Hotels keep telling us that their night staff spend the shift carrying meals and parcels upstairs. I want an indoor delivery robot with two bays, one above the other, that goes from the front desk to the room, takes the lift and lets the guest open only their own bay from a touchscreen. Plan for 2,000 a year and about €3,000 each to build.

Each bay takes 10 kg and a box 250 wide, 250 deep and 200 high. A spilt 0.33 l can has to stay inside, and no bay floor should be lower than 300 mm. Guests will lean on an open door, so allow 100 N at its edge. To share a lift with people it can be at most 600 long, 520 wide and 1,150 high, and it must turn round in a 750 mm passage. Keep it under 70 kg empty, so that two people can load it into a van. It should drive at 1.2 m/s, stop within half a metre from that on a level floor, climb 10 degree ramps, cross 15 mm lift sills and run eight hours on a charge.

It has to notice people, glass and stairs before it reaches them, and stop if it touches somebody anyway. Fit a standard 22 mm emergency stop button. If the battery is flat in a corridor, staff must be able to push the robot away without tools. It charges itself at our existing dock, which has two sprung contacts, 142 and 172 mm above the floor and 6 A each, and it parks within 25 mm sideways. How you make it and who supplies it is up to you.

## Design

## What the ramp, the sill and the lift ask

I size the drive at the limit: 70 kg plus two 10 kg loads, or 90 kg.

- Ramp: 90 × 9.81 × sin 10° = 153 N at the floor. On 140 mm wheels that is 153 × 0.07 / 2 = 5.4 N m each.
- Speed: 1.2 m/s is 164 rpm.
- Sill: a 100 mm castor meeting a 15 mm edge needs a push of 1.02 times its load.
- Energy: 90 W for eight hours is 720 Wh.

X points out through the doors, Y sideways and Z up, from the floor between the drive wheels. The robot travels with the end away from the doors ahead, then turns its doors to the guest.

## Keeping the drive wheels on the floor

| Choice | Taken | Alternative, and why it loses |
|---|---|---|
| Wheel mounting | Four castors on the chassis, two drive wheels on sprung upright slides | Fixed wheels: with the leading castors on a 15 mm sill they hang 9 mm in the air |
| Wheel guide | Two 16 mm rods a wheel | A 120 mm swing arm pivoted at axle height: 90 N of traction shifts 90 × 70 / 120 = 52 N of the wheel's 150 N |
| Drive | Hub motors | A 110 mm gearmotor inside the wheel would end at y 52; the battery reaches y 65 |
| Bay closure | Hinged doors | A leaf that slides 290 mm clear of the bay ends 435 mm from the centre; the width limit allows 260 |

Each wheel has two springs of 3.1 N/mm, compressed 18.5 mm. They give 115 N, and the slide's own weight brings that to about 150 N. Two wheels at friction 0.6 grip with 180 N, above the ramp's 153 N. Travel is 20 mm up and 15 mm down, ending on rubber. An oil damper works in compression only, so the wheel drops freely.

The hub motors give 5 N m rated and 12 N m peak, so a fully limit-weight robot uses a little of the peak on a ramp. Their spring-applied brakes hold 6 N m each. Together they brake with 12 / 0.07 = 171 N, just below the grip, so the tyres should not skid.

Drive wheels near mid-length keep the turning circle at 630 mm over the bumpers. Castors are 100 mm at the leading end and 75 mm under the door end, where the boards sit above them.

## Two bays above a low battery

The 230 × 130 × 175 mm battery stands on the floor plate between the wheels. An 8 mm deck closes the chassis, and the body stands on it, held by four M6 screws. The bay floors lie at 346 and 605 mm. Each bay is 290 × 235 × 310 mm at the mouth, narrowing by 1 degree a side. On a 10 degree ramp the bay's floor slopes 11 degrees, and 0.33 l stands about 25 mm deep at the doors, where a 10 mm sill would let most of it out. So the ramped sill is 28 mm high from wall to wall, which leaves 207 mm above it for a 200 mm box. Brimful on that ramp, the bay holds 1,180 mm² over its floor and 320 mm² over the sill's own ramp, × 287 mm = 0.43 l, less 0.02 l for its rounded corners.

The touchscreen sits on the roof at 23 degrees from level, for a standing guest.

## Doors that people lean on

A 24 V worm gearmotor turns each leaf through a 24-tooth pinion and a sector of the same pitch circle. It gives 1.5 N m; the rubber seal needs about 2 N × 0.2 m = 0.4 N m. At 35 degrees a second, 105 degrees takes 3 s. A slip clutch protects the gears.

100 N at the edge is 40 N m about the hinge. The tails of the two hinge arms take it onto a sleeved 12 mm steel post:

- Arms at the first screw row: 18.7 N m on 264 mm³, or 71 MPa.
- Screws: 18.7 / 0.07 / 2 = 134 N each.
- Post: 975 N from each arm, 37.5 mm from its ends, or 215 MPa.

A sprung solenoid bolt locks the free edge. No wire crosses a hinge.

## Seeing, touching and stopping

A lidar looks out through a slot round the leading end and the sides. Three depth cameras and two ultrasonic pairs cover height and glass. The leading drop sensors have a 3 degree beam, tilted 19 degrees, which meets the floor 620 to 720 mm ahead of the castors; a 15 degree beam would first meet it at 490 mm, too near for a stop, which takes 500 mm. At the top of a 10 degree ramp their reading grows by 1.1 mm for each millimetre driven, or 110 mm within 100 mm. Leading castors that climb a 15 mm sill tilt the robot by 15 / 350, or 2.5 degrees, which adds about 150 mm. A 150 mm step adds 460 mm within 100 mm, so the robot stops when the reading grows by more than 300 mm within 100 mm. Bumper ribbons end in a resistor, so a broken wire also stops the robot.

One contact of the stop button cuts the motors and lets the brakes close; the other cuts door motors and bolts. Two quarter-turn knobs at the leading end pull the brakes open by Bowden cable and need no power.

## Where the €3,000 decides the process

At 2,000 a year I pay for moulds where shape needs them and cut the rest. The side shells, the tallest skins, and the rear cover are cut sheet and need no mould. One door skin mould serves both leaves, as the lower one is fitted upside down. One liner mould serves both bays.

| Pieces | Material | Process, and what it asks |
|---|---|---|
| Base shells, side frames, roof, door skins, liners, screen housing | ABS | Injection moulding; 2.5 to 3 mm walls, draft, thinner ribs |
| Side shells, rear cover, door panels | ABS | Cut sheet; side shells bent hot |
| Floor plate, bridge, body floor, castor brackets | S235 | Laser; all but the bridge bent |
| Shelf, top plate, bulkheads, deck | 5052-H32 | Laser, shelf and top plate bent; saves weight high up and in the thick deck |
| Posts, eight kinds, 31 in all | 11SMnPb30 | Turned bar, tapped at both ends |
| Axle blocks, towers | 6061-T6 | Sawn; each block's bores and axle slot milled in one set-up |
| Uprights, hinge arms | 6063-T6 | Extruded, sawn |
| Door shafts; gears | 303; C45 | Turned; hobbed |
| Bumpers, seals | EPDM | Rubber moulding |

Bought: hub motors, castors, guide rods, ball bushes, dampers, brake releases, battery, computers, sensors, display, door motors and bolts.

## Wires across 35 mm of wheel travel

Motor leads arch from the axle to the servo boards with slack for the travel. The body's trunk runs under its floor and rises behind the bays. It is laid on the bench and plugged in on the deck, so the body lifts off. The two charging strips reach the battery through an ideal diode, which keeps them dead off the dock.

## Building it, and getting the battery out

Towers, slides and wheels go on the floor plate first, then bridge, boards and deck. The body is stacked on the bench and set on. Side shells, roof, rear cover and chin follow, then battery, charging plate, base shells and bumpers. To change the battery, the wheel covers, rear base shell and charging plate come off; unplugged and unscrewed, it slides out. A wheel comes out downward once its leads and brake cable are free and two cap screws are out.

## Check against the brief

| Target | Verdict |
|---|---|
| 600 × 520 × 1,150 mm | Met: 529 × 464 × 1,010. How it calls the lift isn't in the model yet and must be worked out |
| Turn in 750 mm | Met: 630 |
| 70 kg empty | Not shown: 55 kg budgeted, probably nearer 60; the pieces' weights must be added up, wider base included |
| Box, bay height | Met: at least 279 × 270 × 224 mm behind the sill and 207 mm above it; 346 mm |
| Spilt 0.33 l | Met standing, level or up a 10 degree ramp, where the bay holds 0.4 l. To be tested on the move |
| 10 kg a bay | To be tested, once the sag of the liner's floor on its one rubber rest is worked out |
| Guest opens only their own bay | Met in the mechanism: each door has its own drive and bolt. The touchscreen's check of the guest is still to be shown |
| 1.2 m/s | Not shown: it takes 164 rpm, exactly what the hub motors are rated for; their maker must confirm it on a low battery |
| Stop in 0.5 m | To be tested: 0.38 m at 90 kg and friction 0.6, which leaves 0.1 s for the brakes to close |
| 10 degree ramp | To be tested: grip suffices on the slope, but at its foot the wheels droop almost 15 mm and press less, about 60 N each. That grips with 72 N, against some 80 N to push the leading castors up at 90 kg, so it can't start there until the wheel springs are stronger |
| 15 mm sill | To be tested, leading end first and with a run-up; from rest the 100 mm castors need about 300 N and the 75 mm ones about 390 N, against 180 N. Stopped at a sill, it must back off and run up again, and it must turn round in the lift before it leaves |
| Eight hours | To be tested: 768 Wh / 90 W = 8.5 h when new, less as the battery ages: under 8 h once 7% of its capacity is gone, so the pack must grow or the 90 W shrink |
| 100 N on a door | Not met at the upper door's top corner, where 90 N tips the empty robot over (see Leaning). To be tested: the post, its end screws, and how far the robot leans |
| People, glass, stairs, touch | People, glass and stairs to be tested. Touch not met: the ribbons feel only the bumpers, up to 66 mm; a touch higher up or beside the wheels goes unnoticed, so more contact strips or a stop on motor current must be added. For stairs, a stop at 90 kg takes 380 mm, and 0.1 s for the brakes to close takes 120 more: 500 of the 620 mm at which the drop sensors' beam first meets the floor. Backing at 0.2 m/s, a stop takes 20 + 11 = 31 of the 60 mm by which the door end's sensors lead their castors; at 0.3 m/s it would take 54 |
| Stop button, dock, pushing by hand | Met: 22.3 mm hole; 80 mm strips at 142 and 172 mm, good for 40 mm either way and wired for 6 A; two knobs |
| €3,000 | Not costed; cut sheet, shared moulds and plain posts serve it, but I need quotes before release |

Trade-offs I accept, once the first two are mended:

- **Leaning.** The drive wheels take 300 N off the castors. At 60 kg empty, a sideways push at the screen starts a lean at (590 − 300) × 0.13 / 0.97 = 39 N, as the line through a side's castors passes 0.13 m from the middle. At the upper door it takes about 52 N, and 590 × 0.13 / 0.72 = 107 N tips the robot over. At that door's top corner, 0.85 m up, 90 N is enough, so it fails the 100 N there. The castors must stand 25 mm further out on each side, in a base 514 mm wide that turns in about 660 mm: 590 × 0.155 / 0.85 = 108 N at that corner, but 98 N at the budgeted 55 kg, so below 56 kg it needs ballast. Pull tests there must show whether it needs more. Weaker springs would cost braking grip.
- **Ramps.** Going down 10 degrees, the brakes have little to spare, so the robot must slow there. With 171 − 153 = 18 N to stop 90 kg, even 0.3 m/s takes about 0.6 m, as it gains speed while the brakes close. That must be its limit, and stronger brakes and wheel springs have to be worked out, though it will then lean sooner.
- **Backing.** The lidar is blind under the doors, and the drop sensors there look straight down, so it backs at 0.2 m/s at most, which is little run-up for a 15 mm sill.
- **Cleaning.** The bays have no drain and are wiped out.

The model that follows still lacks the wider base with its castors, the stronger brakes and wheel springs, the added touch sensing and the lift call. I hold back its release for them.

design.py (build123d, millimetres) builds the pieces and their assembly, and ends with product, the parts list, where each made piece names the folder of its shop programs. Its other words: bodies: what moves as one, the first standing still; joins: how the copies of a body hold; joints: a tree, each at 0 in the pose drawn; after: joints that move first; holds_by: the pair that keeps a setting, or hand, or load; stops: copies that meet at the end of a range; couples: gears, screws, belts and cables; rolls: how it runs on the floor; springs: their two ends; cables: drawn only; order: each copy with the way it comes from, and how far; show: about six seconds of the product at work; along: threaded on before the wire is fixed; bends: pressed aside as the other moves; carries: the load of its use; yearly: how many are made in a year; spec: the ratings, loads, sizes and flows of such a product; drives: what moves each axis; tools: tool points with their payload; harnesses: wires and cables with their ends, holds and runs, cut to length. Part 1 of 4:

FILE: design.py
"""Hotel delivery robot with two stacked bays. X points out through the doors; the origin is on the floor between the drive wheels."""

import functools
import math

from build123d import *


SIDES = (1, -1)
WALL, THIN = 3, 2.5  # large and small mouldings
WALL_R, THIN_R = WALL / 2, THIN / 2  # their inside corners
RIB_R, RIB_END_R = WALL / 4, 0.5  # roots and ends of ribs and lips
DRAFT = 1
LEAN = math.tan(math.radians(DRAFT))
SEAM = 1
CLEAR = {3: 3.4, 4: 4.5, 5: 5.5, 6: 6.6, 8: 9}  # ISO 273 clearance holes
CLINCH = {3: (4.2, 6.3, 1.5), 4: (5.4, 7.9, 2), 6: (8.7, 11, 4)}  # clinch nuts: hole, body, height
NUT = {m: sizes[0] for m, sizes in CLINCH.items()}
BOSS_D, PILOT_D = 7.4, 2.8  # for 3.5 tapping screws

# An outline is (z, x at the lidar end, x at the door end, half width, corner radius at the lidar end, at the door end).
# Base
SKIRT_Z, BASE_TOP = 30, 248
BASE_SPLIT = 90  # the seam between the two base shells
BASE = (232, -238, 270, 222, 95, 110)
SHOULDER_INSET, SHOULDER_R = 24, 14
SILL = (284, -200, 233, 211, 84, 59)
SILL_TOP = 333
BUMPER_Z, BUMPER_TOP, BUMPER_OUT, BUMPER_END = 33, 66, 6.5, 112
RIBBON_Z, RIBBON_H, RIBBON_T = 41, 8, 3
SKIRT_SCREW_Z, SKIRT_SCREW_Y, SKIRT_SCREW_X, ACCESS_D = 54, 84, 125, 8.2  # reached through holes in the rubber
ARCH_Z, ARCH_R, DISC_R, ARCH_LEDGE, ARCH_DEPTH, ARCH_FOOT, ARCH_SCREW_X = 108, 107, 77, 75, 10, 40, 90
STOP_Z, DISH_D, DISH_DEPTH = 187, 64, 18
DISH_ROOT_R = 1  # under the rim
RIB_T, RIB_GAP, LUG_TOP, LUG_X = 1.6, 0.3, 226, (-12, 0, 12)  # ribs and lugs that bear on the deck's edge
RIBS = {"door": ((105, 150), (45, 100)), "lidar": ((-135, -60, 60), (110,))}  # x along the sides, y across the end
SONAR_Z, SONAR_Y, SONAR_D, SONAR_GAP = 296, 15, 16, 1.7
STRIP_Z, STRIP_SCREW_Y, SWITCH_Z = (172, 142), 25, 122  # charging strips and main switch
SLOT_FLOOR = [(88, 192), (-128, 192), (-210, 62)]
SLOT_WALL = [(85, 207), (85, 190), (-72, 48)]
SLOT_TOP = 296
SLOT_SCREWS = [(x, s * y) for x, y in ((-30, 145), (-150, 95)) for s in SIDES]

# Body
SHELL_X0, SHELL_X1, SHELL_Y, SHELL_R = -230, 162, 185, 100
SHELL_Z0, SHELL_Z1, SHELL_TAIL_Z = 302, 878, 262
SHELL_SCREWS = [(-95, 870), (15, 870), (125, 870), (-95, 312), (-20, 312), (125, 273)]
COVER_HALF, COVER_SCREW_Y, EDGE_SCREW_Y, COVER_SCREW_Z = 64, 55, 75, (578, 833)
COVER_SCREWS = [(0, 354), *((s * COVER_SCREW_Y, z) for z in COVER_SCREW_Z for s in SIDES)]
CHIN = (SLOT_TOP, -237, 60, 201, 122, 10)
CHIN_EDGE = [(-250, 338), (-80, 388), (30, 409)]
CHIN_SCREW_Z, CHIN_TAB, CHIN_TONGUE, TONGUE_Y = 312, 18, (402, 404.5), (SHELL_Y + 2, SHELL_Y + 7.2)
FRAME_Y, FRAME_EDGE, FRAME_BEVEL = 210, 175, 12
FRAME = [(-42, 853), (30, 310), (56, 302), (88, 285), (163, 285), (163, 853)]
FRAME_LIP = (FRAME[-2][1] + 1.3, FRAME[-1][1] - 1.3)  # its ends leave room for the core to lean
WINDOWS = [[(10, 809), (36, 641), (120, 641), (120, 809)], [(41, 608), (71, 413), (120, 413), (120, 608)]]
FRAME_BOSSES = [(-10, 830), (104, 831), (14, 625), (104, 624.5), (48, 350), (104, 360)]

# Doors and bays
DOOR_X, DOOR_R, DOOR_EDGE, DOOR_H = 230, 56, 179.5, 255
BAY_Z = (463.5, 722.5)
BAY_W, BAY_H, BAY_D, BAY_MOUTH = 290, 235, 310, 202.5
HINGE, DOOR_SWING = (187, 195.5), 105  # close behind the skin, so that the gap at the frame stays between 1 and 5
PANEL_X, PAD_X, PAD_Y, PAD_Z = 209, 216, (146, 164), 104.5
STRIKE_SCREWS = [(PAD_Y[0], PAD_Z), (PAD_Y[1], PAD_Z), (PAD_Y[0], 60)]
HINGE_ARM_H, ARM_ROOT_T, ARM_TIP_T, ARM_TIP_Y, ARM_ROW = 60, 5.5, 3.5, 94, 14
ARM_Z, ARM_HOLES = PAD_Z - ARM_ROW, [(y, s * ARM_ROW, t) for y, t in ((PAD_Y[1], ARM_ROOT_T), (ARM_TIP_Y, ARM_TIP_T)) for s in SIDES]
ARM_SCREWS = [(y, ARM_Z + z, t) for y, z, t in ARM_HOLES]
PANEL_SCREWS = [(y, s * z) for y, z in ((-115, 50), (0, ARM_Z), (115, 50)) for s in SIDES]
LINER_SCREWS = [(a * 105, b * 80) for a in SIDES for b in SIDES]
LAMP_X, LAMP_RISE, SPRUE_D = 186, -20, 4.4
SEAL_H, SEAL_T, SEAL_FOOT, SEAL_REACH, SEAL_LIP = 4, 1.2, 3, 8.8, 1.5
BAY_R, BAY_SILL_H, BAY_SILL_CREST, BAY_SILL_D, BAY_SILL_TOE = 22, 28, 8, 40, 1.7
DRIP_END, DRIP_T, DRIP_FOOT, DRIP_Z = 178, 1.2, 10, SILL_TOP - 0.2

# Roof and screen head
ROOF = (878, -247, 229.5, 209.5, 105, 55.5)
PLATEAU = (912, -218, 223, 165, 75, 42)
ROOF_Z, ROOF_R = 854.5, 15
HUMP_FOOT = (890, -234, 85, 140, 45, 45)
HUMP_TOP, HUMP_AT, HUMP_TILT = (0, 0, 195, 80, 18, 18), (-208, 0, 948), 7
RAIL_X, RAIL_Y = -146, 150
VISOR_TOP, VISOR_HALF, VISOR_SCREW_Y, VISOR_SCREW_Z = 908, 130, 95, 868
ROOF_SCREW_Y = 25  # through the skirt at the lidar end
ROOF_PROPS = [(x, s * y) for x, y in ((130, 100), (RAIL_X + 9, RAIL_Y)) for s in SIDES]
HEAD = Pos(51, 0, 1011) * Rot(0, 23, 0)
HEAD_L, HEAD_W, HEAD_T, CHIN_CORNER = 225, 276, 14, (18, 9)
GLASS_AT, GLASS_L, GLASS_W, GLASS_PLAY = 92, 158, 244, 0.4
BEZEL_SCREWS = [(x, s * 129) for x in (30, 195) for s in SIDES]
HEAD_SCREWS = [(x, s * 45) for x in (148, 178) for s in SIDES]
NECK = [(56, 938), (128, 912)]
HEAD_CABLE_X = 82
HEAD_GATE = (10, 1.5)  # a square land on the back's rear edge, where the gate is cut off

# Chassis
FLOOR_Z, PLATE_T, BRACKET_T = 30, 3, 2
FLOOR_TOP = FLOOR_Z + PLATE_T
BRIDGE_Z, BRIDGE_T = 100, 4
BRIDGE_TOP = BRIDGE_Z + BRIDGE_T
DECK_Z, DECK_T, DECK_INSET = 223, 8, 12
DECK_TOP = DECK_Z + DECK_T
CASTOR_HOLES, CASTOR_TRAIL = [(a * 21, b * 21) for a in SIDES for b in SIDES], 22
CASTOR_D, CASTORS = 75, [(190, s * 135) for s in SIDES]
LOW_POSTS = [(x, s * y) for x, y in ((105, 198), (240, 52), (100, 115)) for s in SIDES]
DECK_POSTS = [(x, s * y) for x, y in ((140, 192), (238, 140)) for s in SIDES]  # one on either side of each castor takes the blow of a sill to the deck
LONG_POSTS = [(-93, s * 199) for s in SIDES]
NECK_ROWS = [(120, 150), (-45, 42)]
NECK_POSTS = [(x, s * y) for x, y in NECK_ROWS for s in SIDES]
CROSS_BAR, BAR_SCREW = (40, 348, 15), (-12, 163)
BAR_SCREWS = [(x + BAR_SCREW[0], s * BAR_SCREW[1]) for x, _ in NECK_ROWS for s in SIDES]
BATTERY, BATTERY_EAR_T, BATTERY_SCREW_Z = (230, 130, 175), 3, (163, 187)
DROP_SENSORS = [(228, s * 173) for s in SIDES]  # at the door end, one outside each castor
LIDAR_X, LIDAR_D = -150, 68
LIDAR_SCREWS = [(a * 18, b * 18) for a in SIDES for b in SIDES]
CHARGE_X, CHARGE_SCREWS = BASE[1] + DECK_INSET - PLATE_T, [(s * 58, z) for s in SIDES for z in (130, 175)]
CHARGE_LEG_Y, CHARGE_TONGUE, SHELL_POST_Y, SHELL_POST_L = 50, 16, 82, 10
SONAR_X, SONAR_SCREW_Y, SONAR_FOOT_X = 204, 30, 188

# Leading castors, each on a bracket that also carries a drop sensor and a brake release
LEADER_D, LEADER_X, LEADER_Y, LEADER_Z = 100, -160, 127, 125
LEADER_TOP, BRACKET_W, BRACKET_X, BRACKET_KNEE, BRACKET_SCREW_Z = LEADER_Z + PLATE_T, 60, -211, 186, (92, 108)
DROP_TILT, DROP_RISE, DROP_WINDOW = 19, 16, (22, 182, 202)
RELEASE_Z, RELEASE_H, RELEASE_TURN, RELEASE_PULL, KNOB_D, KNOB_H = 152, 14.5, 90, 8, 44, 15
BOWDEN_D, KNOB_STEM, PULL_FOOT, PULL_END = 4, 7, 20, 39
TOWER, TOWER_X, TOWER_Y, TOWER_DOWEL = 30, -55, 82, 10
DOWEL_D, DOWEL_L, DOWEL_IN, DOWEL_PRESS, DOWEL_SLIP = 4.01, 12, 7, 3.98, 4.02  # ISO 8734 4 m6, and its two reamers
DOWEL_SLOT = (6, 4.15)

# Drive modules
# The chassis stands on its four castors. Each drive wheel slides on two upright rods, so that neither driving nor braking changes its load
WHEEL_D, WHEEL_W, TRACK = 140, 46, 370
AXLE_Z, AXLE_D, AXLE_FLATS, BRAKE_D, BRAKE_W, BRAKE_STOP = WHEEL_D / 2, 15, 12, 64, 15.5, 52
AXLE_BLOCK, BLOCK_Y, AXLE_PLAY, AXLE_CAP, CAP_T, CAP_SCREW = (124, 35, 49.5), 127.5, 0.05, 42, 8, 13
GUIDE_D, GUIDE_X, BUSH_D, BUSH_L, CIRCLIP_T, CIRCLIP_SPAN = 16, 42, 28, 70, 1.5, 50  # LM16LUU ball bushes; their circlips leave the block 49.7 at least
BUMP, DROOP, BUFFER_D, BUFFER_H, BUFFER_X = 20, 15, 20, 10, -12
SPRING_WIRE, SPRING_D, SPRING_COILS, SPRING_FREE, WASHER_T = 2.5, 23, 15, 114, 3  # 3.1 N/mm: with its own weight each wheel presses with 150 N
DAMPER_X, DAMPER_D, DAMPER_L, DAMPER_ROD = 12, 15, 78, 58

# Upper frame and door drives
BODY_FLOOR_Z, SHELF_Z, SHELF_T, TOP_PLATE_Z = 332, 591, 3, 851.5
BODY_FLOOR_TOP, SHELF_TOP, TOP_PLATE_TOP = BODY_FLOOR_Z + PLATE_T, SHELF_Z + SHELF_T, TOP_PLATE_Z + PLATE_T
UPRIGHT, UPRIGHT_X, UPRIGHT_Y = 20, (150, -118), 171
UPRIGHTS = [(x, s * UPRIGHT_Y) for x in UPRIGHT_X for s in SIDES]
ROD_D, DOOR_STOP, TAIL_W, TAIL_L, SLEEVE_D, SLEEVE_L, SLEEVE_FIT = 12, (199, 175.5), 5, 22.5, 16, 255, 0.25
SHELF_EDGE, SHELF_POSTS = 205, [DOOR_STOP, (196, -190), (-95, 165), (-95, -165)]  # the edge lies behind the doors' lips
BULKHEAD_X, BULKHEAD_T = UPRIGHT_X[1] - UPRIGHT / 2, 1.5
BULKHEAD_SCREWS = [(a * UPRIGHT_Y, b * 90) for a in SIDES for b in SIDES]
SHAFT_D, SHAFT_FLAT, JOURNAL_D, GEAR_BORE, GEAR_FLAT = 10, 4, 8, 6, 2.5
SHAFT_HALF = ARM_Z + HINGE_ARM_H / 2
GEAR_MODULE, GEAR_TEETH, GEAR_W, GEAR_BACKLASH, SECTOR_TEETH, SECTOR_HUB = 1, 24, 7, 0.1, 9, 11
GEAR_RISE, BUSH_FLANGE, BUSH_SEAT = 133, 8, 12
MOTOR_POST_D, MOTOR_POST_L, PINION_GAP = 7.1, 12, 4
GEAR_PITCH_D, MESH_ANGLE = GEAR_MODULE * GEAR_TEETH, 255
PINION = (HINGE[0] + GEAR_PITCH_D * math.cos(math.radians(MESH_ANGLE)), HINGE[1] + GEAR_PITCH_D * math.sin(math.radians(MESH_ANGLE)))
SECTOR_TURN = MESH_ANGLE - DOOR_SWING / 2 - 270
PINION_TURN = MESH_ANGLE - 180 + DOOR_SWING / 2 + 180 / GEAR_TEETH + 0.45  # with the door shut, the closing flanks touch
MOTOR_SCREWS = [(s * 9, y) for s in SIDES for y in (-16, -27)]
MOTOR_POSTS = [(23, -6), (23, -30), (-23, -24)]
LATCH_X, LATCH_RISE, LATCH_STROKE, STRIKE_RISE = 176, 84, 8, 87
LINER_REST = (70, 0)
LATCH_SCREWS = (-48, -64)
TRUNK, DECK_HOLE, GROMMET_D = (-146, 75), (215, -122), 32
LATCH_LEAD, LEAD_HOLE_D = (176, -191), 14

# Boards and bought electronics
BOARD_T, STANDOFF_H, FOOT_H = 1.6, 8, 5
POWER_BOARD, POWER_AT = (86, 190), (210, 0)
SERVO_BOARD, SERVO_AT = (120, 70), [(138, s * 135) for s in SIDES]
MOTOR_OUTLETS, MOTOR_INLET, PEG_SPANS = [(-24, s * 80) for s in SIDES], (50, 11), (12.3, 16)
DOOR_BOARD, DOOR_AT = (56, 80), [(135, 45, DECK_TOP), (120, 30, TOP_PLATE_TOP)]
NAV_COMPUTER, NAV_AT = (120, 80, 50), (60, -48)
TOP_COMPUTER, TOP_AT = (100, 130, 30), (-60, -45)
CAMERA, CAMERA_AT = (25, 90, 25), [(177, 0, TOP_PLATE_TOP), (-179, 0, SHELF_TOP)]
CAMERA_TILT, CAMERA_RISE = 25, 36  # one leading camera sees the floor from 450 ahead, the other the robot's whole height from 320
LEADING_SONAR = Pos(SHELL_X0 + SILL[2], 0, BODY_FLOOR_TOP - DECK_TOP) * Rot(Z=180)  # from the door end's place
FAN_AT, FAN, FAN_HOLES = (-180, -40), 60, [(a * 25, b * 25) for a in SIDES for b in SIDES]
SPEAKERS = [(20, s * 145) for s in SIDES]
AERIAL_AT = (-188, 22)
BUTTONS = [(s * 25, 795) for s in SIDES]

# Sockets of bought units, in their own coordinates: (kind, middle of the mouth, way out)
UP, DOWN, FORE, AFT, LEFT, RIGHT = (0, 0, 1), (0, 0, -1), (1, 0, 0), (-1, 0, 0), (0, 1, 0), (0, -1, 0)
SOCKETS = {"USB-A": (12.5, 5.1, 12), "USB-C": (8.4, 2.6, 6.5), "RJ45": (11.9, 6.8, 13), "SMA": (6.4, 6.4, 4),
           "JST PH 2": (6, 4.7, 4.5), "JST PH 3": (8, 4.7, 4.5), "JST PH 4": (10, 4.7, 4.5), "JST XH 2": (7.5, 5.9, 5), "JST XH 4": (12.5, 5.9, 5), "XT60": (15.7, 8.4, 3)}
STOP_BODY, BUTTON_BODY, LAMP_BODY, DISPLAY_T = 34, 22, 9, 12
NAV_PORTS = {
    **{name: (kind, (NAV_COMPUTER[0] / 2, y, z), FORE) for name, kind, y, z in (
        ("bus", "JST XH 4", -26, 16), ("sonar", "JST PH 4", 28, 16), ("high camera", "USB-A", -26, 32), ("camera", "USB-A", -4, 32), ("network", "RJ45", 22, 32))},
    "lidar": ("USB-A", (-NAV_COMPUTER[0] / 2, 30, 12), AFT),
}
BATTERY_PORTS = {"power": ("XT60", (0, 40, 150), AFT), "data": ("JST PH 3", (0, 16, 150), AFT)}
TOP_PORTS = {
    **{name: (kind, (x, TOP_COMPUTER[1] / 2, 15), LEFT) for name, kind, x in (("left", "JST PH 2", 41), ("supply", "JST XH 2", 26), ("network", "RJ45", 5), ("keys", "JST PH 4", -39))},
    **{name: (kind, (TOP_COMPUTER[0] / 2, y, 15), FORE) for name, kind, y in (("display", "USB-C", 40), ("front", "USB-A", 15))},
    **{name: (kind, (-TOP_COMPUTER[0] / 2, y, 15), AFT) for name, kind, y in (("fan", "JST PH 2", -45), ("aerial", "SMA", 45))},
    "right": ("JST PH 2", (20, -TOP_COMPUTER[1] / 2, 15), RIGHT),
}
CAMERA_PORT = ("USB-C", (CAMERA[0] / 2, -CAMERA[1] / 2, 0), RIGHT)
DISPLAY_PORT = ("USB-C", (64, 0, -DISPLAY_T), DOWN)
SONAR_PORT = ("JST PH 4", (8, -15, -11), DOWN)
DROP_PORT = ("JST PH 3", (7, 0, 9), FORE)
BUTTON_PORT = ("JST PH 2", (0, 0, -BUTTON_BODY), DOWN)
RELEASE_PORT = ("JST PH 2", (0, -6, 0), DOWN)
RIBBON_PORT = ("JST PH 2", (0, 0, -5), DOWN)
STOP_PORT = ("JST XH 4", (0, 0, -STOP_BODY), DOWN)


# ---------------------------------------------------------------- features that many pieces share

def grown(row, by, z=None):
    """An outline made larger all round, and moved to the height z."""
    return (row[0] if z is None else z, row[1] - by, row[2] + by, row[3] + by, row[4] + by, row[5] + by)


def drafted(row, z, inset=0):
    """The outline of the same drafted wall at another height."""
    return grown(row, (row[0] - z) * LEAN - inset, z)


def rounded(plane, points, radius=0):
    """A polygon with one radius for all corners, or a radius for each."""
    radii = radius if isinstance(radius, (list, tuple)) else [radius] * len(points)
    turn = sum(a[0] * b[1] - b[0] * a[1] for a, b in zip(points, [*points[1:], points[0]]))
    with BuildSketch(plane) as sketch:
        Polygon(*(points if turn > 0 else points[::-1]), align=None)
        for point, r in zip(points, radii):
            if r:
                fillet(sketch.vertices().sort_by_distance((*point, 0))[0], r)
    return sketch.sketch


def corners(u0, u1, v0, v1):
    return [(u0, v0), (u1, v0), (u1, v1), (u0, v1)]


def both_sides(points):
    return [*points, *((x, -y) for x, y in points[::-1])]


def shrunk(points, by):
    """An anticlockwise polygon with every edge moved inward."""
    result = []
    for before, here, after in zip([points[-1], *points[:-1]], points, [*points[1:], points[0]]):
        a, b = (Vector(here) - Vector(before)).normalized(), (Vector(after) - Vector(here)).normalized()
        step = Vector(-a.Y - b.Y, a.X + b.X) * by / (1 + a.dot(b))
        result.append((here[0] + step.X, here[1] + step.Y))
    return result


def level(z):
    return Plane.XY.offset(z)


def side_view(y):
    """A sketch plane with x and z as its coordinates; it faces -Y."""
    return Plane.XZ.offset(-y)


def end_view(x):
    """A sketch plane with y and z as its coordinates; it faces +X."""
    return Plane.YZ.offset(x)


def outline(row, plane=Plane.XY):
    z, x0, x1, half, r0, r1 = row
    return rounded(plane.offset(z), corners(x0, x1, -half, half), [r0, r1, r1, r0])


def lofted(rows, blends=()):
    """A solid through outlines; blends are (height of a crease, radius)."""
    with BuildPart() as body:
        loft([outline(row) for row in rows], ruled=True)
        for z, r in blends:
            fillet([e for e in body.edges() if abs((e @ 0).Z - z) + abs((e @ 1).Z - z) < 0.01], r)
    return body.part


def edges_in(shape, plane):
    return shape.edges().filter_by(lambda e: all(abs(plane.to_local_coords(e @ u).Z) < 0.01 for u in (0, 0.5, 1)))


def roots(part, plane):
    """The edges along which walls rise from the part's faces in a plane."""
    rises = [(edge, face.normal_at()) for face in part.faces() if len(edges_in(face, plane)) == len(face.edges()) for edge in face.edges()]
    return ShapeList(edge for edge, way in rises if any(part.is_inside(edge @ 0.5 + way * 0.1 + way.cross(edge % 0.5) * s * 0.2) for s in SIDES))


def prism(plane, points, depth, radius=0, mode=Mode.ADD):
    return extrude(rounded(plane, points, radius), amount=depth, dir=plane.z_dir, mode=mode)


def block(x0, x1, y0, y1, z0, z1, radius=0, mode=Mode.ADD):
    return prism(level(z0), corners(x0, x1, y0, y1), z1 - z0, radius, mode)


def pins(plane, points, d, height, mode=Mode.ADD):
    with BuildSketch(plane) as sketch:
        with Locations(*points):
            Circle(d / 2)
    return extrude(sketch.sketch, amount=height, dir=plane.z_dir, mode=mode)


def bores(plane, points, d, depth):
    pins(plane, points, d, depth, Mode.SUBTRACT)


def slots(plane, points, length, width, depth):
    with BuildSketch(plane) as sketch:
        with Locations(*points):
            SlotOverall(length, width)
    extrude(sketch.sketch, amount=depth, dir=plane.z_dir, mode=Mode.SUBTRACT)


def seat(point, way):
    """The place of a screw head or a panel part that faces that way."""
    return Plane(point, z_dir=way).location


def squared(seats):
    """The same seats, turned to the nearest axis, along which a mould's slide draws."""
    return [seat(place.position, [round(v) for v in place.z_axis.direction]) for place in seats]


def drill(seats, d, depth, start=-1):
    """Holes under screw heads, from start to depth below each seat."""
    add([place * Solid.make_cylinder(d / 2, depth - start, level(-depth)) for place in seats], mode=Mode.SUBTRACT)


def bosses(plane, points, height, d=BOSS_D, pilot=PILOT_D, deep=None):
    """Drafted screw bosses whose tips lie in the plane and whose roots lie height along its normal."""
    planes = [plane.shift_origin(plane.from_local_coords(p)) for p in points]
    add([Solid.make_cone(d / 2, d / 2 + height * LEAN * 0.6, height + 0.5, p) for p in planes])
    deep = deep or height
    add([Solid.make_cone(pilot / 2, pilot / 2 - deep * LEAN * 0.6, deep, p) for p in planes], mode=Mode.SUBTRACT)


def turned(points, mode=Mode.ADD):
    """A profile of (radius, z), revolved about Z."""
    return revolve(rounded(Plane.XZ, points), Axis.Z, mode=mode)


def fold(root, out, width, t, leg, angle=90, up=(0, 0, 1)):
    """A flange on a sheet's edge, inside radius t. root: where the bend begins, on the underside; a negative angle folds down."""
    way, a = math.copysign(1, angle), math.radians(abs(angle))

    def point(r, turn, run=0):
        return (r * math.sin(turn) + run * math.cos(turn), t / 2 + way * (1.5 * t - r * math.cos(turn) + run * math.sin(turn)))

    plane = Plane(root, x_dir=out, z_dir=Vector(out).cross(Vector(up)))
    with BuildSketch(plane) as section:
        with BuildLine():
            for r in (t, 2 * t):
                ThreePointArc(point(r, 0), point(r, a / 2), point(r, a))
            Line(point(t, 0), point(2 * t, 0))
            Polyline(point(t, a), point(t, a, leg), point(2 * t, a, leg), point(2 * t, a))
        make_face()
    extrude(section.sketch, amount=width / 2, both=True)


def on_wall(row, face, across, z):
    """A seat on the drafted wall of an outline: face is "door", "lidar", or the sign of y."""
    _, x0, x1, half, *_ = drafted(row, z)
    if face in SIDES:
        return Plane((across, face * half, z), x_dir=(-face, 0, 0), z_dir=(0, face, LEAN)).location
    way = 1 if face == "door" else -1
    return Plane((x1 if way > 0 else x0, across, z), x_dir=(0, way, 0), z_dir=(way, 0, LEAN)).location


def skirt_seats(end):
    x = SKIRT_SCREW_X if end == "door" else -SKIRT_SCREW_X
    return [*(on_wall(BASE, end, s * SKIRT_SCREW_Y, SKIRT_SCREW_Z) for s in SIDES), *(on_wall(BASE, s, x, SKIRT_SCREW_Z) for s in SIDES)]


ARCH_SEATS = [on_wall(BASE, s, a * ARCH_SCREW_X, SKIRT_SCREW_Z) for s in SIDES for a in SIDES]
CHIN_SEATS = [on_wall(CHIN, "lidar", s * COVER_SCREW_Y, CHIN_SCREW_Z) for s in SIDES]
VISOR_SEATS = [on_wall(ROOF, "door", s * VISOR_SCREW_Y, VISOR_SCREW_Z) for s in SIDES]
ROOF_SEATS = [on_wall(ROOF, "lidar", s * ROOF_SCREW_Y, VISOR_SCREW_Z) for s in SIDES]
SHELL_SEATS = {s: [seat((x, s * SHELL_Y, z), (0, s, 0)) for x, z in SHELL_SCREWS] for s in SIDES}
EDGE_SEATS = [seat((SHELL_X0, s * EDGE_SCREW_Y, z), AFT) for z in COVER_SCREW_Z for s in SIDES]
SHELL_POST_SEATS = squared([on_wall(BASE, "lidar", s * SHELL_POST_Y, STRIP_Z[0]) for s in SIDES])
COVER_SEATS = [seat((SHELL_X0, y, z), (-1, 0, 0)) for y, z in COVER_SCREWS]
RIBBON_SEATS = {end: on_wall(BASE, end, 0, RIBBON_Z + RIBBON_H / 2) for end in ("door", "lidar")}
SONAR_SEATS = [on_wall(SILL, "door", s * SONAR_Y, SONAR_Z) for s in SIDES]
DISH = on_wall(BASE, "door", 0, STOP_Z)
VISOR = on_wall(ROOF, "door", 0, ROOF_Z)


# ---------------------------------------------------------------- base shells

@functools.cache
def rear_base_body(inset=0):
    knee, top = BASE[0] - inset * 0.55, BASE_TOP - inset
    rows = [drafted(BASE, SKIRT_Z - inset, inset), drafted(BASE, knee, inset), grown(BASE, -SHOULDER_INSET - inset * 0.3, top)]
    return lofted(rows, [(knee, SHOULDER_R - inset), (top, 8 - inset)])


@functools.cache
def front_base_body(inset=0):
    knee, neck, top = BASE[0] - inset * 0.25, SILL[0] - inset * 0.25, SILL_TOP + inset
    rows = [drafted(BASE, SKIRT_Z - inset, inset), drafted(BASE, knee, inset), drafted(SILL, neck, inset), drafted(SILL, top, inset)]
    return lofted(rows, [(knee, SHOULDER_R - inset), (neck, 8 + inset)])


@functools.cache
def wheel_arch():
    """The opening for both wheel covers; its sides spread toward the floor, for draft."""
    with BuildPart() as arch:
        with BuildSketch(Plane.XZ):
            with BuildLine():
                top = CenterArc((0, ARCH_Z), ARCH_R, DRAFT, 180 - 2 * DRAFT)
                foot = (top @ 0).X + (top @ 0).Y * LEAN
                Polyline(top @ 1, (-foot, 0), (foot, 0), top @ 0)
            make_face()
        extrude(amount=BASE[3] + 20, both=True)
    return arch.part


def base_half(way):
    """Side view of what belongs to the shell at the door end (1) or the lidar end (-1)."""
    def edge(z):
        return (BASE_SPLIT + way * (SEAM / 4 + (z - 160) * LEAN * 0.6), z)

    if way < 0:
        return [edge(160), edge(300), (-300, 300), (-300, 0), (edge(160)[0], 0)]
    step = FRAME_EDGE + SEAM / 2
    return [edge(160), edge(SILL[0]), (step, SILL[0]), (step + 60 * LEAN, SILL[0] + 60), (330, SILL[0] + 60), (330, 0), (edge(160)[0], 0)]


def slot_opening():
    return shrunk(both_sides([(BASE_SPLIT + 20, SLOT_FLOOR[0][1]), *SLOT_FLOOR[1:]]), -SEAM / 2)


def charge_opening():
    return prism(end_view(BASE[1] + WALL), corners(-48, 48, SWITCH_Z - 11, STRIP_Z[0] + 11), -22, 6, Mode.PRIVATE)


def leading_windows():  # for the drop sensors and the release knobs
    plane, (w, z0, z1) = end_view(BASE[1] + 10), DROP_WINDOW
    with BuildPart() as windows:
        for _, y in LEADERS:
            prism(plane, corners(y - w / 2, y + w / 2, z0, z1), -30, 4)
            pins(plane, [(y, RELEASE_Z)], KNOB_D + 3, -30)
    return windows.part


def deck_ribs(end, body):
    """Ribs under a shell's shoulder, which bear on the deck's edge."""
    along, across = RIBS[end]
    _, x0, x1, half, *_ = grown(BASE, RIB_GAP - DECK_INSET)
    x, out = (x1, FORE) if end == "door" else (x0, AFT)
    feet = [*(((u, s * half), (0, s, 0)) for u in along for s in SIDES), *(((x, s * y), out) for y in across for s in SIDES)]
    with BuildPart() as ribs:
        for at, way in feet:
            plane = Plane((*at, DECK_TOP), x_dir=way, z_dir=UP)
            loft([rounded(plane.offset(z), shrunk(corners(0, 20, -RIB_T / 2, RIB_T / 2), -z * LEAN * 0.6)) for z in (-DECK_T - 2, 50)], ruled=True)
        add(body, mode=Mode.INTERSECT)
    return ribs.part


LAP_ENDS, LAP_Y, LAP_FOOT = (BASE_SPLIT - 6, BASE_SPLIT + 8), 200, 180


def seam_lap(inset):
    """The rear shell's two tongues, which lie behind the front shell's edges."""
    x0, x1 = LAP_ENDS
    with BuildPart() as lap:
        for s in SIDES:
            prism(side_view(s * LAP_Y), [(x0 + 1, LAP_FOOT), (x1 - 1, LAP_FOOT), (x1, BASE_TOP), (x0, BASE_TOP)], -s * 40)
        add(rear_base_body(inset), mode=Mode.INTERSECT)
        add(rear_base_body(WALL + RIB_GAP + RIB_T), mode=Mode.SUBTRACT)
    return lap.part


def make_rear_base_shell():
    with BuildPart() as shell:
        add(rear_base_body())
        add(rear_base_body(WALL), mode=Mode.SUBTRACT)
        add(seam_lap(WALL / 2))
        prism(side_view(300), base_half(-1), 600, mode=Mode.INTERSECT)
        add(wheel_arch(), mode=Mode.SUBTRACT)
        prism(level(BASE_TOP - 12), slot_opening(), 20, 20, Mode.SUBTRACT)
        add(deck_ribs("lidar", rear_base_body(WALL / 2)))
        add(seam_lap(WALL + RIB_GAP))
        drill(squared(skirt_seats("lidar")) + SHELL_POST_SEATS, CLEAR[4], 5)
        drill(squared([RIBBON_SEATS["lidar"]]), 10, 5)
        add([charge_opening(), leading_windows()], mode=Mode.SUBTRACT)
    return shell.part


def dish_countersink():  # leads the dish in, and clears the round under its rim
    return DISH * Solid.make_cone(DISH_D / 2, DISH_D / 2 + DISH_DEPTH, DISH_DEPTH, level(-DISH_ROOT_R))


def make_front_base_shell():
    with BuildPart() as shell:
        add(front_base_body())
        add(front_base_body(WALL), mode=Mode.SUBTRACT)
        prism(side_view(300), base_half(1), 600, mode=Mode.INTERSECT)
        add(wheel_arch(), mode=Mode.SUBTRACT)
        add(deck_ribs("door", front_base_body(WALL / 2)))
        drill(squared(skirt_seats("door")), CLEAR[4], 5)
        drill(squared([RIBBON_SEATS["door"]]), 10, 5)
        drill(squared([DISH]), DISH_D + 0.4, 5)
        add(dish_countersink(), mode=Mode.SUBTRACT)
        drill(squared(SONAR_SEATS), SONAR_D + 2 * SONAR_GAP, 5)
    return shell.part


@functools.cache
def wheel_groove(by=0):
    """The sunk ring round the hub disc, with its two ledges; by thickens it."""
    outer, inner, floor = ARCH_R - 4 + by, DISC_R - by * 1.8, -ARCH_DEPTH - by
    with BuildPart() as groove:
        turned([(inner - 1.6, 1), (inner - 1.6 * floor, floor), (outer + 0.3 * floor, floor), (outer + 0.3, 1)])
        ledge = ARCH_LEDGE - ARCH_Z - by * 1.2
        prism(end_view(-150), [(ledge - 0.6, 1), (ledge + 12, -20), (150, -20), (150, 1)], 300, mode=Mode.INTERSECT)
        fillet(edges_in(groove, level(floor)), THIN_R + by)
    return groove.part


def cover_lugs():
    """They rise between the shell and the deck's edge, and hold the cover's top both ways."""
    deep = drafted(BASE, LUG_TOP)[3] - BASE[3] + DECK_INSET - RIB_GAP
    with BuildPart() as lugs:
        for x in LUG_X:
            loft([rounded(level(-z), shrunk(corners(x - 1.1, x + 1.1, ARCH_R - 6, LUG_TOP - ARCH_Z), z * LEAN)) for z in (WALL, deep)], ruled=True)
    return lugs.part


def make_wheel_cover():
    r = ARCH_R - SEAM / 2
    with BuildPart() as cover:
        with BuildSketch():
            with BuildLine():
                CenterArc((0, 0), r, 0, 180)
                Polyline((-r, 0), (-r, ARCH_FOOT - ARCH_Z), (r, ARCH_FOOT - ARCH_Z), (r, 0))
            make_face()
        extrude(amount=-WALL)
        add(wheel_groove(THIN))
        split(bisect_by=Plane.XY, keep=Keep.BOTTOM)
        fillet(roots(cover.part, level(-WALL)), RIB_R)
        add(cover_lugs())
        top = LUG_TOP - ARCH_Z
        prism(end_view(-20), [(r, -WALL), (top - 4, -WALL - 0.2), (top, -WALL - 1.5), (top, -WALL)], 40, mode=Mode.SUBTRACT)  # lead-in
        add(wheel_groove(), mode=Mode.SUBTRACT)
        bores(Plane.XY, [(s * ARCH_SCREW_X, SKIRT_SCREW_Z - ARCH_Z) for s in SIDES], CLEAR[4], -WALL)
    return cover.part


EDGE_TRIM = [(0, 0), (5, 0), (5, 2.5), (17, 2.5), (17, 0), (21, 0), (21, 3), (19.5, 4.5), (1.5, 4.5), (0, 3)]
TRIM_HOLES = [(s * ARCH_SCREW_X, SKIRT_SCREW_Z - ARCH_FOOT) for s in SIDES]


def make_edge_trim():
    with BuildPart() as trim:
        prism(end_view(SEAM - BUMPER_END), EDGE_TRIM, 2 * (BUMPER_END - SEAM))
        bores(Plane.XY, TRIM_HOLES, ACCESS_D, 5)
    return trim.part


def band(z0, z1, out):
    return lofted([drafted(BASE, z0, -out), drafted(BASE, z1, -out)])


def crowned(rim, edge, crown, blends=()):
    """A band that stands out most over the ribbon switch, so that whatever it meets presses there first."""
    steps = ((BUMPER_Z + rim, edge), (RIBBON_Z, crown), (RIBBON_Z + RIBBON_H, crown), (BUMPER_TOP - rim, edge))
    return lofted([drafted(BASE, z, -out) for z, out in steps], blends)


def bumper(way, end):
    with BuildPart() as rubber:
        add(crowned(0, 3.6, BUMPER_OUT, [(BUMPER_Z, 2), (BUMPER_TOP, 2)]))
        add(band(BUMPER_Z - 1, BUMPER_TOP + 1, 0), mode=Mode.SUBTRACT)
        add(crowned(4, 1.8, RIBBON_T + 0.3), mode=Mode.SUBTRACT)  # room for the ribbon switch
        drill(squared(skirt_seats(end)), ACCESS_D, 1, -8)
        split(bisect_by=end_view(way * BUMPER_END), keep=Keep.TOP if way > 0 else Keep.BOTTOM)
    return rubber.part


def make_front_bumper():
    return bumper(1, "door")


def make_rear_bumper():
    return bumper(-1, "lidar")


def make_button_dish():
    r = DISH_D / 2
    with BuildPart() as dish:
        turned([(0, -DISH_DEPTH), (21, -DISH_DEPTH), (r - 2.8, -WALL), (r - 2, 1.5), (r + 2, 1.5), (r + 3, 0.9), (r + 3, 0), (r, 0), (r - 0.2, -WALL - 1), (22.5, -DISH_DEPTH - THIN), (0, -DISH_DEPTH - THIN)])
        fillet(roots(dish.part, level(-DISH_DEPTH)), THIN_R)
        fillet(edges_in(dish, level(-DISH_DEPTH - THIN)), THIN_R + THIN)
        fillet(roots(dish.part, Plane.XY), DISH_ROOT_R)
        bores(Plane.XY, [(0, 0)], 22.3, -30)  # IEC 60947-5-1 mounting hole
    return dish.part


def neck_room(by):
    """What lies behind the wall of the lidar slot."""
    x, y = SLOT_WALL[0]
    return shrunk([*both_sides([(x, y + 10), *SLOT_WALL]), (200, 0)], by)


def slot_wall(t):
    return [*neck_room(-t / 2)[1:-2], *neck_room(t / 2)[1:-2][::-1]]


def make_slot_liner():
    floor = BASE_TOP - THIN
    with BuildPart() as liner:
        extrude(outline(grown(BASE, 0, floor)), amount=THIN, dir=UP)
        radii = [0, 6, 22.5, 22.5, 6, 0, 0, 8.5, 20, 20, 8.5, 0]
        wall = loft([rounded(level(z), slot_wall(t), radii) for z, t in ((BASE_TOP, 3), (SLOT_TOP + 3, 1.8))], ruled=True)
        fillet(roots(liner.part, level(BASE_TOP)), THIN_R)
        prism(level(floor), both_sides(SLOT_FLOOR), 2 * THIN, [0, 20, 20, 20, 20, 0], Mode.INTERSECT)
        add(wall)
        prism(level(floor), neck_room(5), THIN, [0, 0, 0, 18, 18, 0, 0, 0, 0], Mode.SUBTRACT)
        for s in SIDES:
            prism(end_view(40), [(s * 178, SILL[0]), (s * 215, SILL[0]), (s * 215, 305), (s * 172, 305)], 60, mode=Mode.SUBTRACT)
        for x, y in SLOT_SCREWS:  # wells that stand on the deck
            add(Solid.make_cone(8, 9, floor - DECK_TOP, Plane((x, y, DECK_TOP))))
            add(Solid.make_cone(5.6, 6.6, floor - DECK_TOP, Plane((x, y, DECK_TOP + THIN))), mode=Mode.SUBTRACT)
        for z in (DECK_TOP + THIN, floor):
            fillet(roots(liner.part, level(z)), THIN_R)
        bores(level(DECK_TOP), SLOT_SCREWS, CLEAR[4], THIN)
        bores(level(floor), [(LIDAR_X, 0)], LIDAR_D + 2, THIN)
    return liner.part


# ---------------------------------------------------------------- body shells

@functools.cache
def chin_body(inset=0):
    with BuildPart() as body:
        add(lofted([drafted(CHIN, SLOT_TOP - inset, inset), drafted(CHIN, 430, inset)]))
        with BuildSketch(Plane.XZ):
            with BuildLine():
                edge = ThreePointArc(*((x, z - inset) for x, z in CHIN_EDGE))
                Polyline(edge @ 1, (CHIN_EDGE[2][0], 280), (CHIN_EDGE[0][0], 280), edge @ 0)
            make_face()
        extrude(amount=220, both=True, mode=Mode.INTERSECT)
        if inset:
            fillet(body.faces().sort_by(Axis.Z)[-1].edges().sort_by(Axis.X)[:-1], THIN_R)
    return body.part


def behind_frames():
    """Side view of the room behind the side frames' slanted edge."""
    (x0, z0), (x1, z1) = FRAME[:2]
    return [(-300, 280), *((x1 + (x0 - x1) * (z - z1) / (z0 - z1) - FRAME_BEVEL, z) for z in (280, 440)), (-300, 440)]


def chin_opening():
    return grown((SLOT_TOP - 20, SHELL_X0, 100, SHELL_Y, SHELL_R, 5), 0.3)


def make_chin():
    with BuildPart() as chin:
        add(chin_body())
        add(chin_body(WALL), mode=Mode.SUBTRACT)
        add(lofted([chin_opening(), grown(chin_opening(), 1.6, 430)]), mode=Mode.SUBTRACT)
        prism(side_view(300), behind_frames(), 600, mode=Mode.INTERSECT)
        for s in SIDES:
            block(2, 20, s * TONGUE_Y[0], s * TONGUE_Y[1], *CHIN_TONGUE, 2)
        drill(squared(CHIN_SEATS), CLEAR[4], 5)
    return chin.part


@functools.cache
def frame_body(inset=0):
    """The left side frame as a solid: bevelled along its slanted edge, with two windows."""
    depth, corner = FRAME_Y - SHELL_Y, WALL_R if inset else 0

    def section(y):
        share = (FRAME_Y - y) / depth
        points = [(x - share * (FRAME_BEVEL * (k < 2) + (k > 3 and not inset)), z + 3.7 * share * (k == 1)) for k, (x, z) in enumerate(FRAME)]
        return rounded(side_view(y), shrunk(points, inset + 0.5 * (1 - share)), [4 - inset, 8 - inset, 60 - inset, 8 - inset, corner, corner])

    with BuildPart() as body:
        loft([section(SHELL_Y - inset), section(FRAME_Y - inset)], ruled=True)
        for window in WINDOWS:
            loft([rounded(side_view(y), shrunk(window, by - inset), 8 - by + inset) for y, by in ((SHELL_Y - 5, 3), (FRAME_Y + 1, 0))], ruled=True, mode=Mode.SUBTRACT)
        if inset:
            fillet(edges_in(body, side_view(FRAME_Y - inset)), THIN_R)
        else:
            fillet(body.edges().group_by(Axis.Y)[-1].filter_by(lambda e: WINDOWS[1][1][1] - 1 < e.center().Z < WINDOWS[0][0][1] + 1 and 0 < e.center().X < 130), 2)
    return body.part


def chin_notch():  # takes the chin's tongue
    (z0, z1), floor = CHIN_TONGUE, TONGUE_Y[1] + RIB_GAP
    return prism(end_view(-5), [(SHELL_Y - 1, z0 - 0.6), (floor, z0 - 0.3), (floor, z1 + 0.3), (SHELL_Y - 1, z1 + 0.6)], 27, mode=Mode.PRIVATE)


@functools.cache
def make_left_side_frame():
    with BuildPart() as frame:
        add(frame_body())
        root, back = FRAME[-1][0] - 6, FRAME_Y - THIN
        lip = [(root, back), (FRAME_EDGE - 0.5, back), (FRAME_EDGE, back + 0.5), (FRAME_EDGE, FRAME_Y), (root, FRAME_Y)]  # the door's edge passes under it
        prism(level(FRAME_LIP[0]), lip, FRAME_LIP[1] - FRAME_LIP[0])
        fillet(roots(frame.part, side_view(back)), RIB_R)
        add(frame_body(THIN), mode=Mode.SUBTRACT)
        bosses(Plane((0, SHELL_Y, 0), x_dir=(1, 0, 0), z_dir=(0, 1, 0)), [(x, -z) for x, z in FRAME_BOSSES], FRAME_Y - SHELL_Y - THIN)
        add(chin_notch(), mode=Mode.SUBTRACT)
    return frame.part


def make_right_side_frame():
    with BuildPart() as frame:
        mirror(make_left_side_frame(), Plane.XZ)
    return frame.part


@functools.cache
def make_left_side_shell():
    row = (SHELL_TAIL_Z, SHELL_X0, SHELL_X1 + 20, SHELL_Y, SHELL_R, 5)
    with BuildPart() as shell:
        extrude(outline(row), amount=SHELL_Z1 - SHELL_TAIL_Z)
        extrude(outline(grown(row, -WALL)), amount=SHELL_Z1 - SHELL_TAIL_Z, mode=Mode.SUBTRACT)
        side = [(-240, SHELL_Z0), (105, SHELL_Z0), (105, SHELL_TAIL_Z), (SHELL_X1, SHELL_TAIL_Z), (SHELL_X1, SHELL_Z1), (-240, SHELL_Z1)]
        prism(side_view(200), side, 200 - COVER_HALF - SEAM, mode=Mode.INTERSECT)
        drill(SHELL_SEATS[1] + EDGE_SEATS[::2], CLEAR[4], 5)
        bores(side_view(SHELL_Y), FRAME_BOSSES, 3.8, WALL)
    return shell.part


def make_right_side_shell():
    with BuildPart() as shell:
        mirror(make_left_side_shell(), Plane.XZ)
    return shell.part


def make_rear_cover():
    face = end_view(SHELL_X0)
    with BuildPart() as cover:
        prism(face, corners(-COVER_HALF, COVER_HALF, BODY_FLOOR_TOP + SEAM, TOP_PLATE_Z - SEAM / 2), WALL, 2)
        bores(face, COVER_SCREWS, CLEAR[4], WALL)
        bores(face, BUTTONS, 16.2, WALL)
        for z in (SHELF_TOP + 3, SHELF_Z - 33):
            prism(face, corners(-48, 48, z, z + 30), WALL, 6, Mode.SUBTRACT)
        bores(face, [(s * SONAR_Y, SONAR_Z + LEADING_SONAR.position.Z) for s in SIDES], SONAR_D + 2 * SONAR_GAP, WALL)
        slots(face, [(0, 660 + 10 * k) for k in range(8)], 90, 4, WALL)  # the fan's inlet; the air leaves under the roof's rim
    return cover.part


# ---------------------------------------------------------------- roof and screen head

@functools.cache
def roof_body(inset=0):
    knee, top = ROOF[0] - inset * 0.4, PLATEAU[0] - inset
    plateau = grown(PLATEAU, -inset * 0.4, top)
    with BuildPart() as hump:
        crown = Plane(Pos(HUMP_AT) * Rot(0, HUMP_TILT, 0))
        loft([outline(grown(HUMP_FOOT, -inset * 0.6, HUMP_FOOT[0] - inset)), outline(grown(HUMP_TOP, -inset * 0.5, -inset), crown)], ruled=True)
        fillet(hump.faces().sort_by(Axis.Z)[-1].edges(), 8 - inset)
    with BuildPart() as body:
        rows = [drafted(ROOF, ROOF_Z - inset, inset), drafted(ROOF, knee, inset), (*plateau[:2], PLATEAU[2] - inset * 0.85, *plateau[3:])]
        add(lofted(rows, [(knee, ROOF_R - inset), (top, ROOF_R - inset)]))
        add(hump.part)
        fillet(body.edges(Select.NEW), WALL_R + inset)
    return body.part


CAMERA_NOTCH = [(-51, ROOF_Z - 5), (51, ROOF_Z - 5), (48, ROOF_Z + 41), (-48, ROOF_Z + 41)]  # behind the visor


def make_roof():
    with BuildPart() as roof:
        add(roof_body())
        add(roof_body(WALL), mode=Mode.SUBTRACT)
        bosses(level(ROOF_Z), ROOF_PROPS, PLATEAU[0] - WALL - ROOF_Z, 10, 7.4)
        prism(end_view(ROOF[2] - 10), CAMERA_NOTCH, 20, mode=Mode.SUBTRACT)
        drill(squared(VISOR_SEATS + ROOF_SEATS), CLEAR[4], 5)
        bores(level(PLATEAU[0]), HEAD_SCREWS, CLEAR[4], -WALL)
        bores(level(PLATEAU[0]), [(HEAD_CABLE_X, 0)], 30, -WALL)
    return roof.part


def rail_pocket():
    return lofted([(0, 3, 68, 6.4, 5.4, 5.4), (7, 8, 48, 3.8, 2.8, 2.8), (8.5, 9, 46, 3.3, 2.3, 2.3)], [(8.5, WALL_R)])


def make_roof_rail():
    foot = (0, 0, 78, 9, 8, 8)  # upright for 1.5, where the gate is cut off
    with BuildPart() as rail:
        loft([outline(foot), outline(drafted(foot, 1.5)), outline((11, 8, 46, 5, 4, 4))], ruled=True)
        loft([rounded(level(z), shrunk(both_sides([(335, 2.5), (60, 5)]), by), 2 - by) for z, by in ((0, 0), (3, 1))], ruled=True)
        add(rail_pocket(), mode=Mode.SUBTRACT)
    return rail.part


def make_visor():
    h = VISOR_TOP - ROOF_Z
    with BuildPart() as visor:
        prism(Plane.XY, [(5 - VISOR_HALF, 0), (VISOR_HALF - 5, 0), (VISOR_HALF, h), (-VISOR_HALF, h)], WALL, 2)
        bores(Plane.XY, [(s * VISOR_SCREW_Y, VISOR_SCREW_Z - ROOF_Z) for s in SIDES], CLEAR[4], WALL)
    return visor.part


def make_door_strip():
    with BuildPart() as strip:
        prism(Plane.YZ, [(14 - VISOR_HALF, -22), (VISOR_HALF - 14, -22), (VISOR_HALF - 6, 0), (6 - VISOR_HALF, 0)], WALL, [8, 8, 1, 1])
    return strip.part


def head_shape(heights, inset=0, taper=0, blend=0):
    """The head's drafted outline between two heights; both corners of its chin are cut off."""
    (run, cut), half = CHIN_CORNER, HEAD_W / 2
    points = both_sides([(HEAD_L, half - cut), (HEAD_L - run, half), (0, half)])
    insets = [inset + (z + HEAD_T) * LEAN + more for z, more in zip(heights, (0, taper))]
    with BuildPart() as body:
        loft([rounded(level(z), shrunk(points, by), [r - by for r in (6, 10, 10, 10, 10, 6)]) for z, by in zip(heights, insets)], ruled=True)
        if blend:
            fillet(body.faces().sort_by(Axis.Z)[-1].edges(), blend)
    return body.part


def glass_outline(z, by=0):
    return grown((z, GLASS_AT - GLASS_L / 2, GLASS_AT + GLASS_L / 2, GLASS_W / 2, 5, 5), by)


def make_bezel():
    with BuildPart() as bezel:
        add(head_shape((-HEAD_T, 0), blend=3))
        add(head_shape((-HEAD_T - 1, -THIN), THIN), mode=Mode.SUBTRACT)
        extrude(outline(glass_outline(-THIN, 2)), amount=-1.5)
        fillet(roots(bezel.part, level(-THIN)), THIN_R)
        extrude(outline(glass_outline(0, GLASS_PLAY)), amount=-2, mode=Mode.SUBTRACT)
        fillet(roots(bezel.part, level(-2)), GLASS_PLAY)  # any larger, and the glass would ride on it
        extrude(outline(glass_outline(0, -4.5)), amount=-5, mode=Mode.SUBTRACT)
        bosses(level(-HEAD_T), BEZEL_SCREWS, HEAD_T - THIN)
    return bezel.part

def in_head(x, z):
    """A point of the side view in the head's own coordinates."""
    point = Plane(HEAD).to_local_coords(Vector(x, 0, z))
    return (point.X, point.Z)


@functools.cache
def head_belly(inset=0):
    (x0, z0), (x1, z1) = NECK
    underside = [(2 * x0 - x1, 2 * z0 - z1 + inset * 1.1), (x1 + inset * 0.2, z1 + inset), (300, z1 + inset), (300, 1100), (0, 1100)]
    with BuildPart() as belly:
        add(lofted([grown((-110, 52, 172, 108, 12, 12), -inset), grown((-HEAD_T - 1 + inset * 0.8, 5, 184, 122, 12, 12), -inset)]))
        prism(side_view(150), [in_head(*p) for p in underside], 300, mode=Mode.INTERSECT)
        if inset:
            fillet(belly.faces().filter_by(lambda f: f.normal_at().Z < -0.5).edges(), THIN_R)
    return belly.part


def make_head_back():
    with BuildPart() as back:
        add(head_shape((-HEAD_T, -HEAD_T - THIN), taper=1))
        block(0, THIN, -HEAD_GATE[0] / 2, HEAD_GATE[0] / 2, -HEAD_T - HEAD_GATE[1], -HEAD_T)
        add(head_belly())
        fillet(roots(back.part, level(-HEAD_T - THIN)), THIN_R)
        add(head_belly(THIN), mode=Mode.SUBTRACT)
        bores(level(-HEAD_T), BEZEL_SCREWS, 3.8, -THIN)
        bores(Plane.XY, [(in_head(x, PLATEAU[0] + THIN / 2)[0], y) for x, y in HEAD_SCREWS], 5.6, -120)
        bores(Plane.XY, [(in_head(HEAD_CABLE_X + 4, 930)[0], 0)], 26, -120)
    return back.part


def neck_body(inset=0):
    (x0, z0), (x1, z1) = NECK
    foot = (z1, 44, 116, 110, 10, 6)  # upright for 1.5, where the gate is cut off
    with BuildPart() as body:
        add(lofted([grown(row, -inset) for row in (foot, drafted(foot, z1 + 1.5), (z0 + 2, 58, 114, 106, 10, 6))]))
        prism(side_view(150), [(2 * x0 - x1, 2 * z0 - z1), (x1, z1), (x1, 990)], 300, mode=Mode.SUBTRACT)
    return body.part


def make_head_neck():
    with BuildPart() as neck:
        add(neck_body())
        add(neck_body(THIN), mode=Mode.SUBTRACT)
    return neck.part


# ---------------------------------------------------------------- doors and bays

def door_outline(z, inset=0):
    return grown((z, 100, DOOR_X, FRAME_Y, 10, DOOR_R), -inset)


def door_profile():
    """Side view of a leaf: widest at the edge of its top and bottom lips."""
    h = DOOR_H / 2
    return both_sides([(DOOR_X + 1, h - 0.3), (PANEL_X, h), (PANEL_X - 6, h - 1.2), (DOOR_EDGE, h - 1.5)])


def make_door_skin():
    h, inner, pads = DOOR_H / 2, DOOR_X - WALL, sorted({*STRIKE_SCREWS, *((y, z) for y, z, _ in ARM_SCREWS)})
    with BuildPart() as hollow:
        extrude(outline(door_outline(-h - 1, WALL)), amount=DOOR_H + 2)
        prism(side_view(250), both_sides([(DOOR_X, h - WALL - 0.3), (PANEL_X, h - WALL), (PANEL_X, h + 1), (90, h + 1)]), 500, mode=Mode.INTERSECT)
    with BuildPart() as skin:
        extrude(outline(door_outline(-h - 1)), amount=DOOR_H + 2)
        prism(side_view(250), door_profile(), 500, [0, 0, 0, 12, 0, 0, 0, 0], Mode.INTERSECT)
        add(hollow.part, mode=Mode.SUBTRACT)
        fillet(skin.edges().filter_by(lambda e: e.center().X > PANEL_X + 1 and h - WALL - 0.4 < abs(e.center().Z) < h - WALL), WALL_R)
        for y, end in ((-132, 55), (-58, 68), (58, 68), (132, 55)):  # ribs that carry the inner panel
            loft([rounded(end_view(x), corners(y - t, y + t, -z, z), RIB_END_R) for x, t, z in ((PANEL_X, 0.7, end), (inner + 0.5, 0.9, end + 2))], ruled=True)
            fillet(skin.edges(Select.NEW), RIB_R)
        for z in (a * ARM_Z + b * ARM_ROW for a in SIDES for b in SIDES):  # ribs that tie the hinges' bosses together and stiffen the leaf
            loft([rounded(end_view(x), corners(-PAD_Y[1], PAD_Y[1], z - t, z + t), RIB_END_R) for x, t in ((PAD_X + 0.5, 0.75), (inner + 0.5, 0.9))], ruled=True)
            fillet(skin.edges(Select.NEW), RIB_R)
        bosses(end_view(PANEL_X), PANEL_SCREWS, inner - PANEL_X)
        bosses(end_view(PAD_X), [(a * y, b * z) for y, z in pads for a in SIDES for b in SIDES], inner - PAD_X)
    return skin.part


def make_door_panel():
    with BuildPart() as panel:
        prism(Plane.YZ, corners(-158, 158, 1 - DOOR_H / 2, DOOR_H / 2 - 1), WALL, 10)
        bores(Plane.YZ, PANEL_SCREWS, 3.8, WALL)
    return panel.part


def bay_section(x, by=0):
    by -= (BAY_MOUTH - x) * LEAN
    return rounded(end_view(x), corners(-BAY_W / 2 - by, BAY_W / 2 + by, -BAY_H / 2 - by, BAY_H / 2 + by), BAY_R + by)


LAMP = seat((LAMP_X, (BAY_MOUTH - LAMP_X) * LEAN - BAY_W / 2, LAMP_RISE), (LEAN, 1, 0))


def make_bay_liner():
    back = BAY_MOUTH - BAY_D
    with BuildPart() as liner:
        loft([bay_section(back - THIN, THIN), bay_section(BAY_MOUTH - THIN, THIN)], ruled=True)
        fillet(liner.faces().sort_by(Axis.X)[0].edges(), 8)
        prism(end_view(BAY_MOUTH - THIN), corners(-160, 160, BODY_FLOOR_TOP - BAY_Z[0], DOOR_H / 2 - 0.5), THIN, 10)
        fillet(roots(liner.part, end_view(BAY_MOUTH - THIN)), THIN_R)
        add(bay_room(), mode=Mode.SUBTRACT)
        bosses(end_view(BULKHEAD_X), LINER_SCREWS, back - THIN - BULKHEAD_X)
        stub = back - THIN - BULKHEAD_X  # the sprue is cut level with the bosses
        add(Solid.make_cone(SPRUE_D / 2 - stub * LEAN * 0.6, SPRUE_D / 2, stub, end_view(BULKHEAD_X)))
        drill(squared([LAMP]), 12.4, 4)
    return liner.part


@functools.cache
def bay_room(by=0):
    with BuildPart() as room:
        loft([bay_section(BAY_MOUTH - BAY_D - by, by), bay_section(BAY_MOUTH + 1, by)], ruled=True)
        fillet(room.faces().sort_by(Axis.X)[0].edges(), 8 - THIN + by)
    return room.part


def seal_edge(x, by):
    return rounded(end_view(x), corners(-BAY_W / 2 - by, BAY_W / 2 + by, -BAY_H / 2 - by, BAY_H / 2 + by), BAY_R + by)


def seal_hollow():
    root = SEAL_FOOT + (SEAL_REACH - SEAL_FOOT) * SEAL_T / SEAL_H
    with BuildPart() as hollow:
        loft([seal_edge(SEAL_T, root - SEAL_LIP), seal_edge(SEAL_H, SEAL_REACH - SEAL_LIP)], ruled=True)
        extrude(seal_edge(0, 0), amount=SEAL_T, dir=FORE)
    return hollow.part


def make_door_seal():  # the door bends its lip 0.5 with about 2 N, or 0.4 N m
    with BuildPart() as seal:
        loft([seal_edge(0, SEAL_FOOT), seal_edge(SEAL_H, SEAL_REACH)], ruled=True)
        add(seal_hollow(), mode=Mode.SUBTRACT)
    return seal.part


def bay_sill_body(inset=0):
    """A drafted front wall, a crest, and a ramp down into the bay."""
    floor, toe = -BAY_H / 2, BAY_MOUTH - BAY_SILL_D
    crest, under = floor + BAY_SILL_H, floor - BAY_SILL_H
    points = [(BAY_MOUTH + BAY_SILL_H * LEAN, under), (BAY_MOUTH - BAY_SILL_H * LEAN, crest), (BAY_MOUTH - BAY_SILL_CREST, crest), (toe, floor + BAY_SILL_TOE), (toe, under)]
    return prism(side_view(BAY_W / 2 + 1), shrunk(points, inset), BAY_W + 2, [0, 3 - inset, 6 - inset, 0, 0], Mode.PRIVATE)
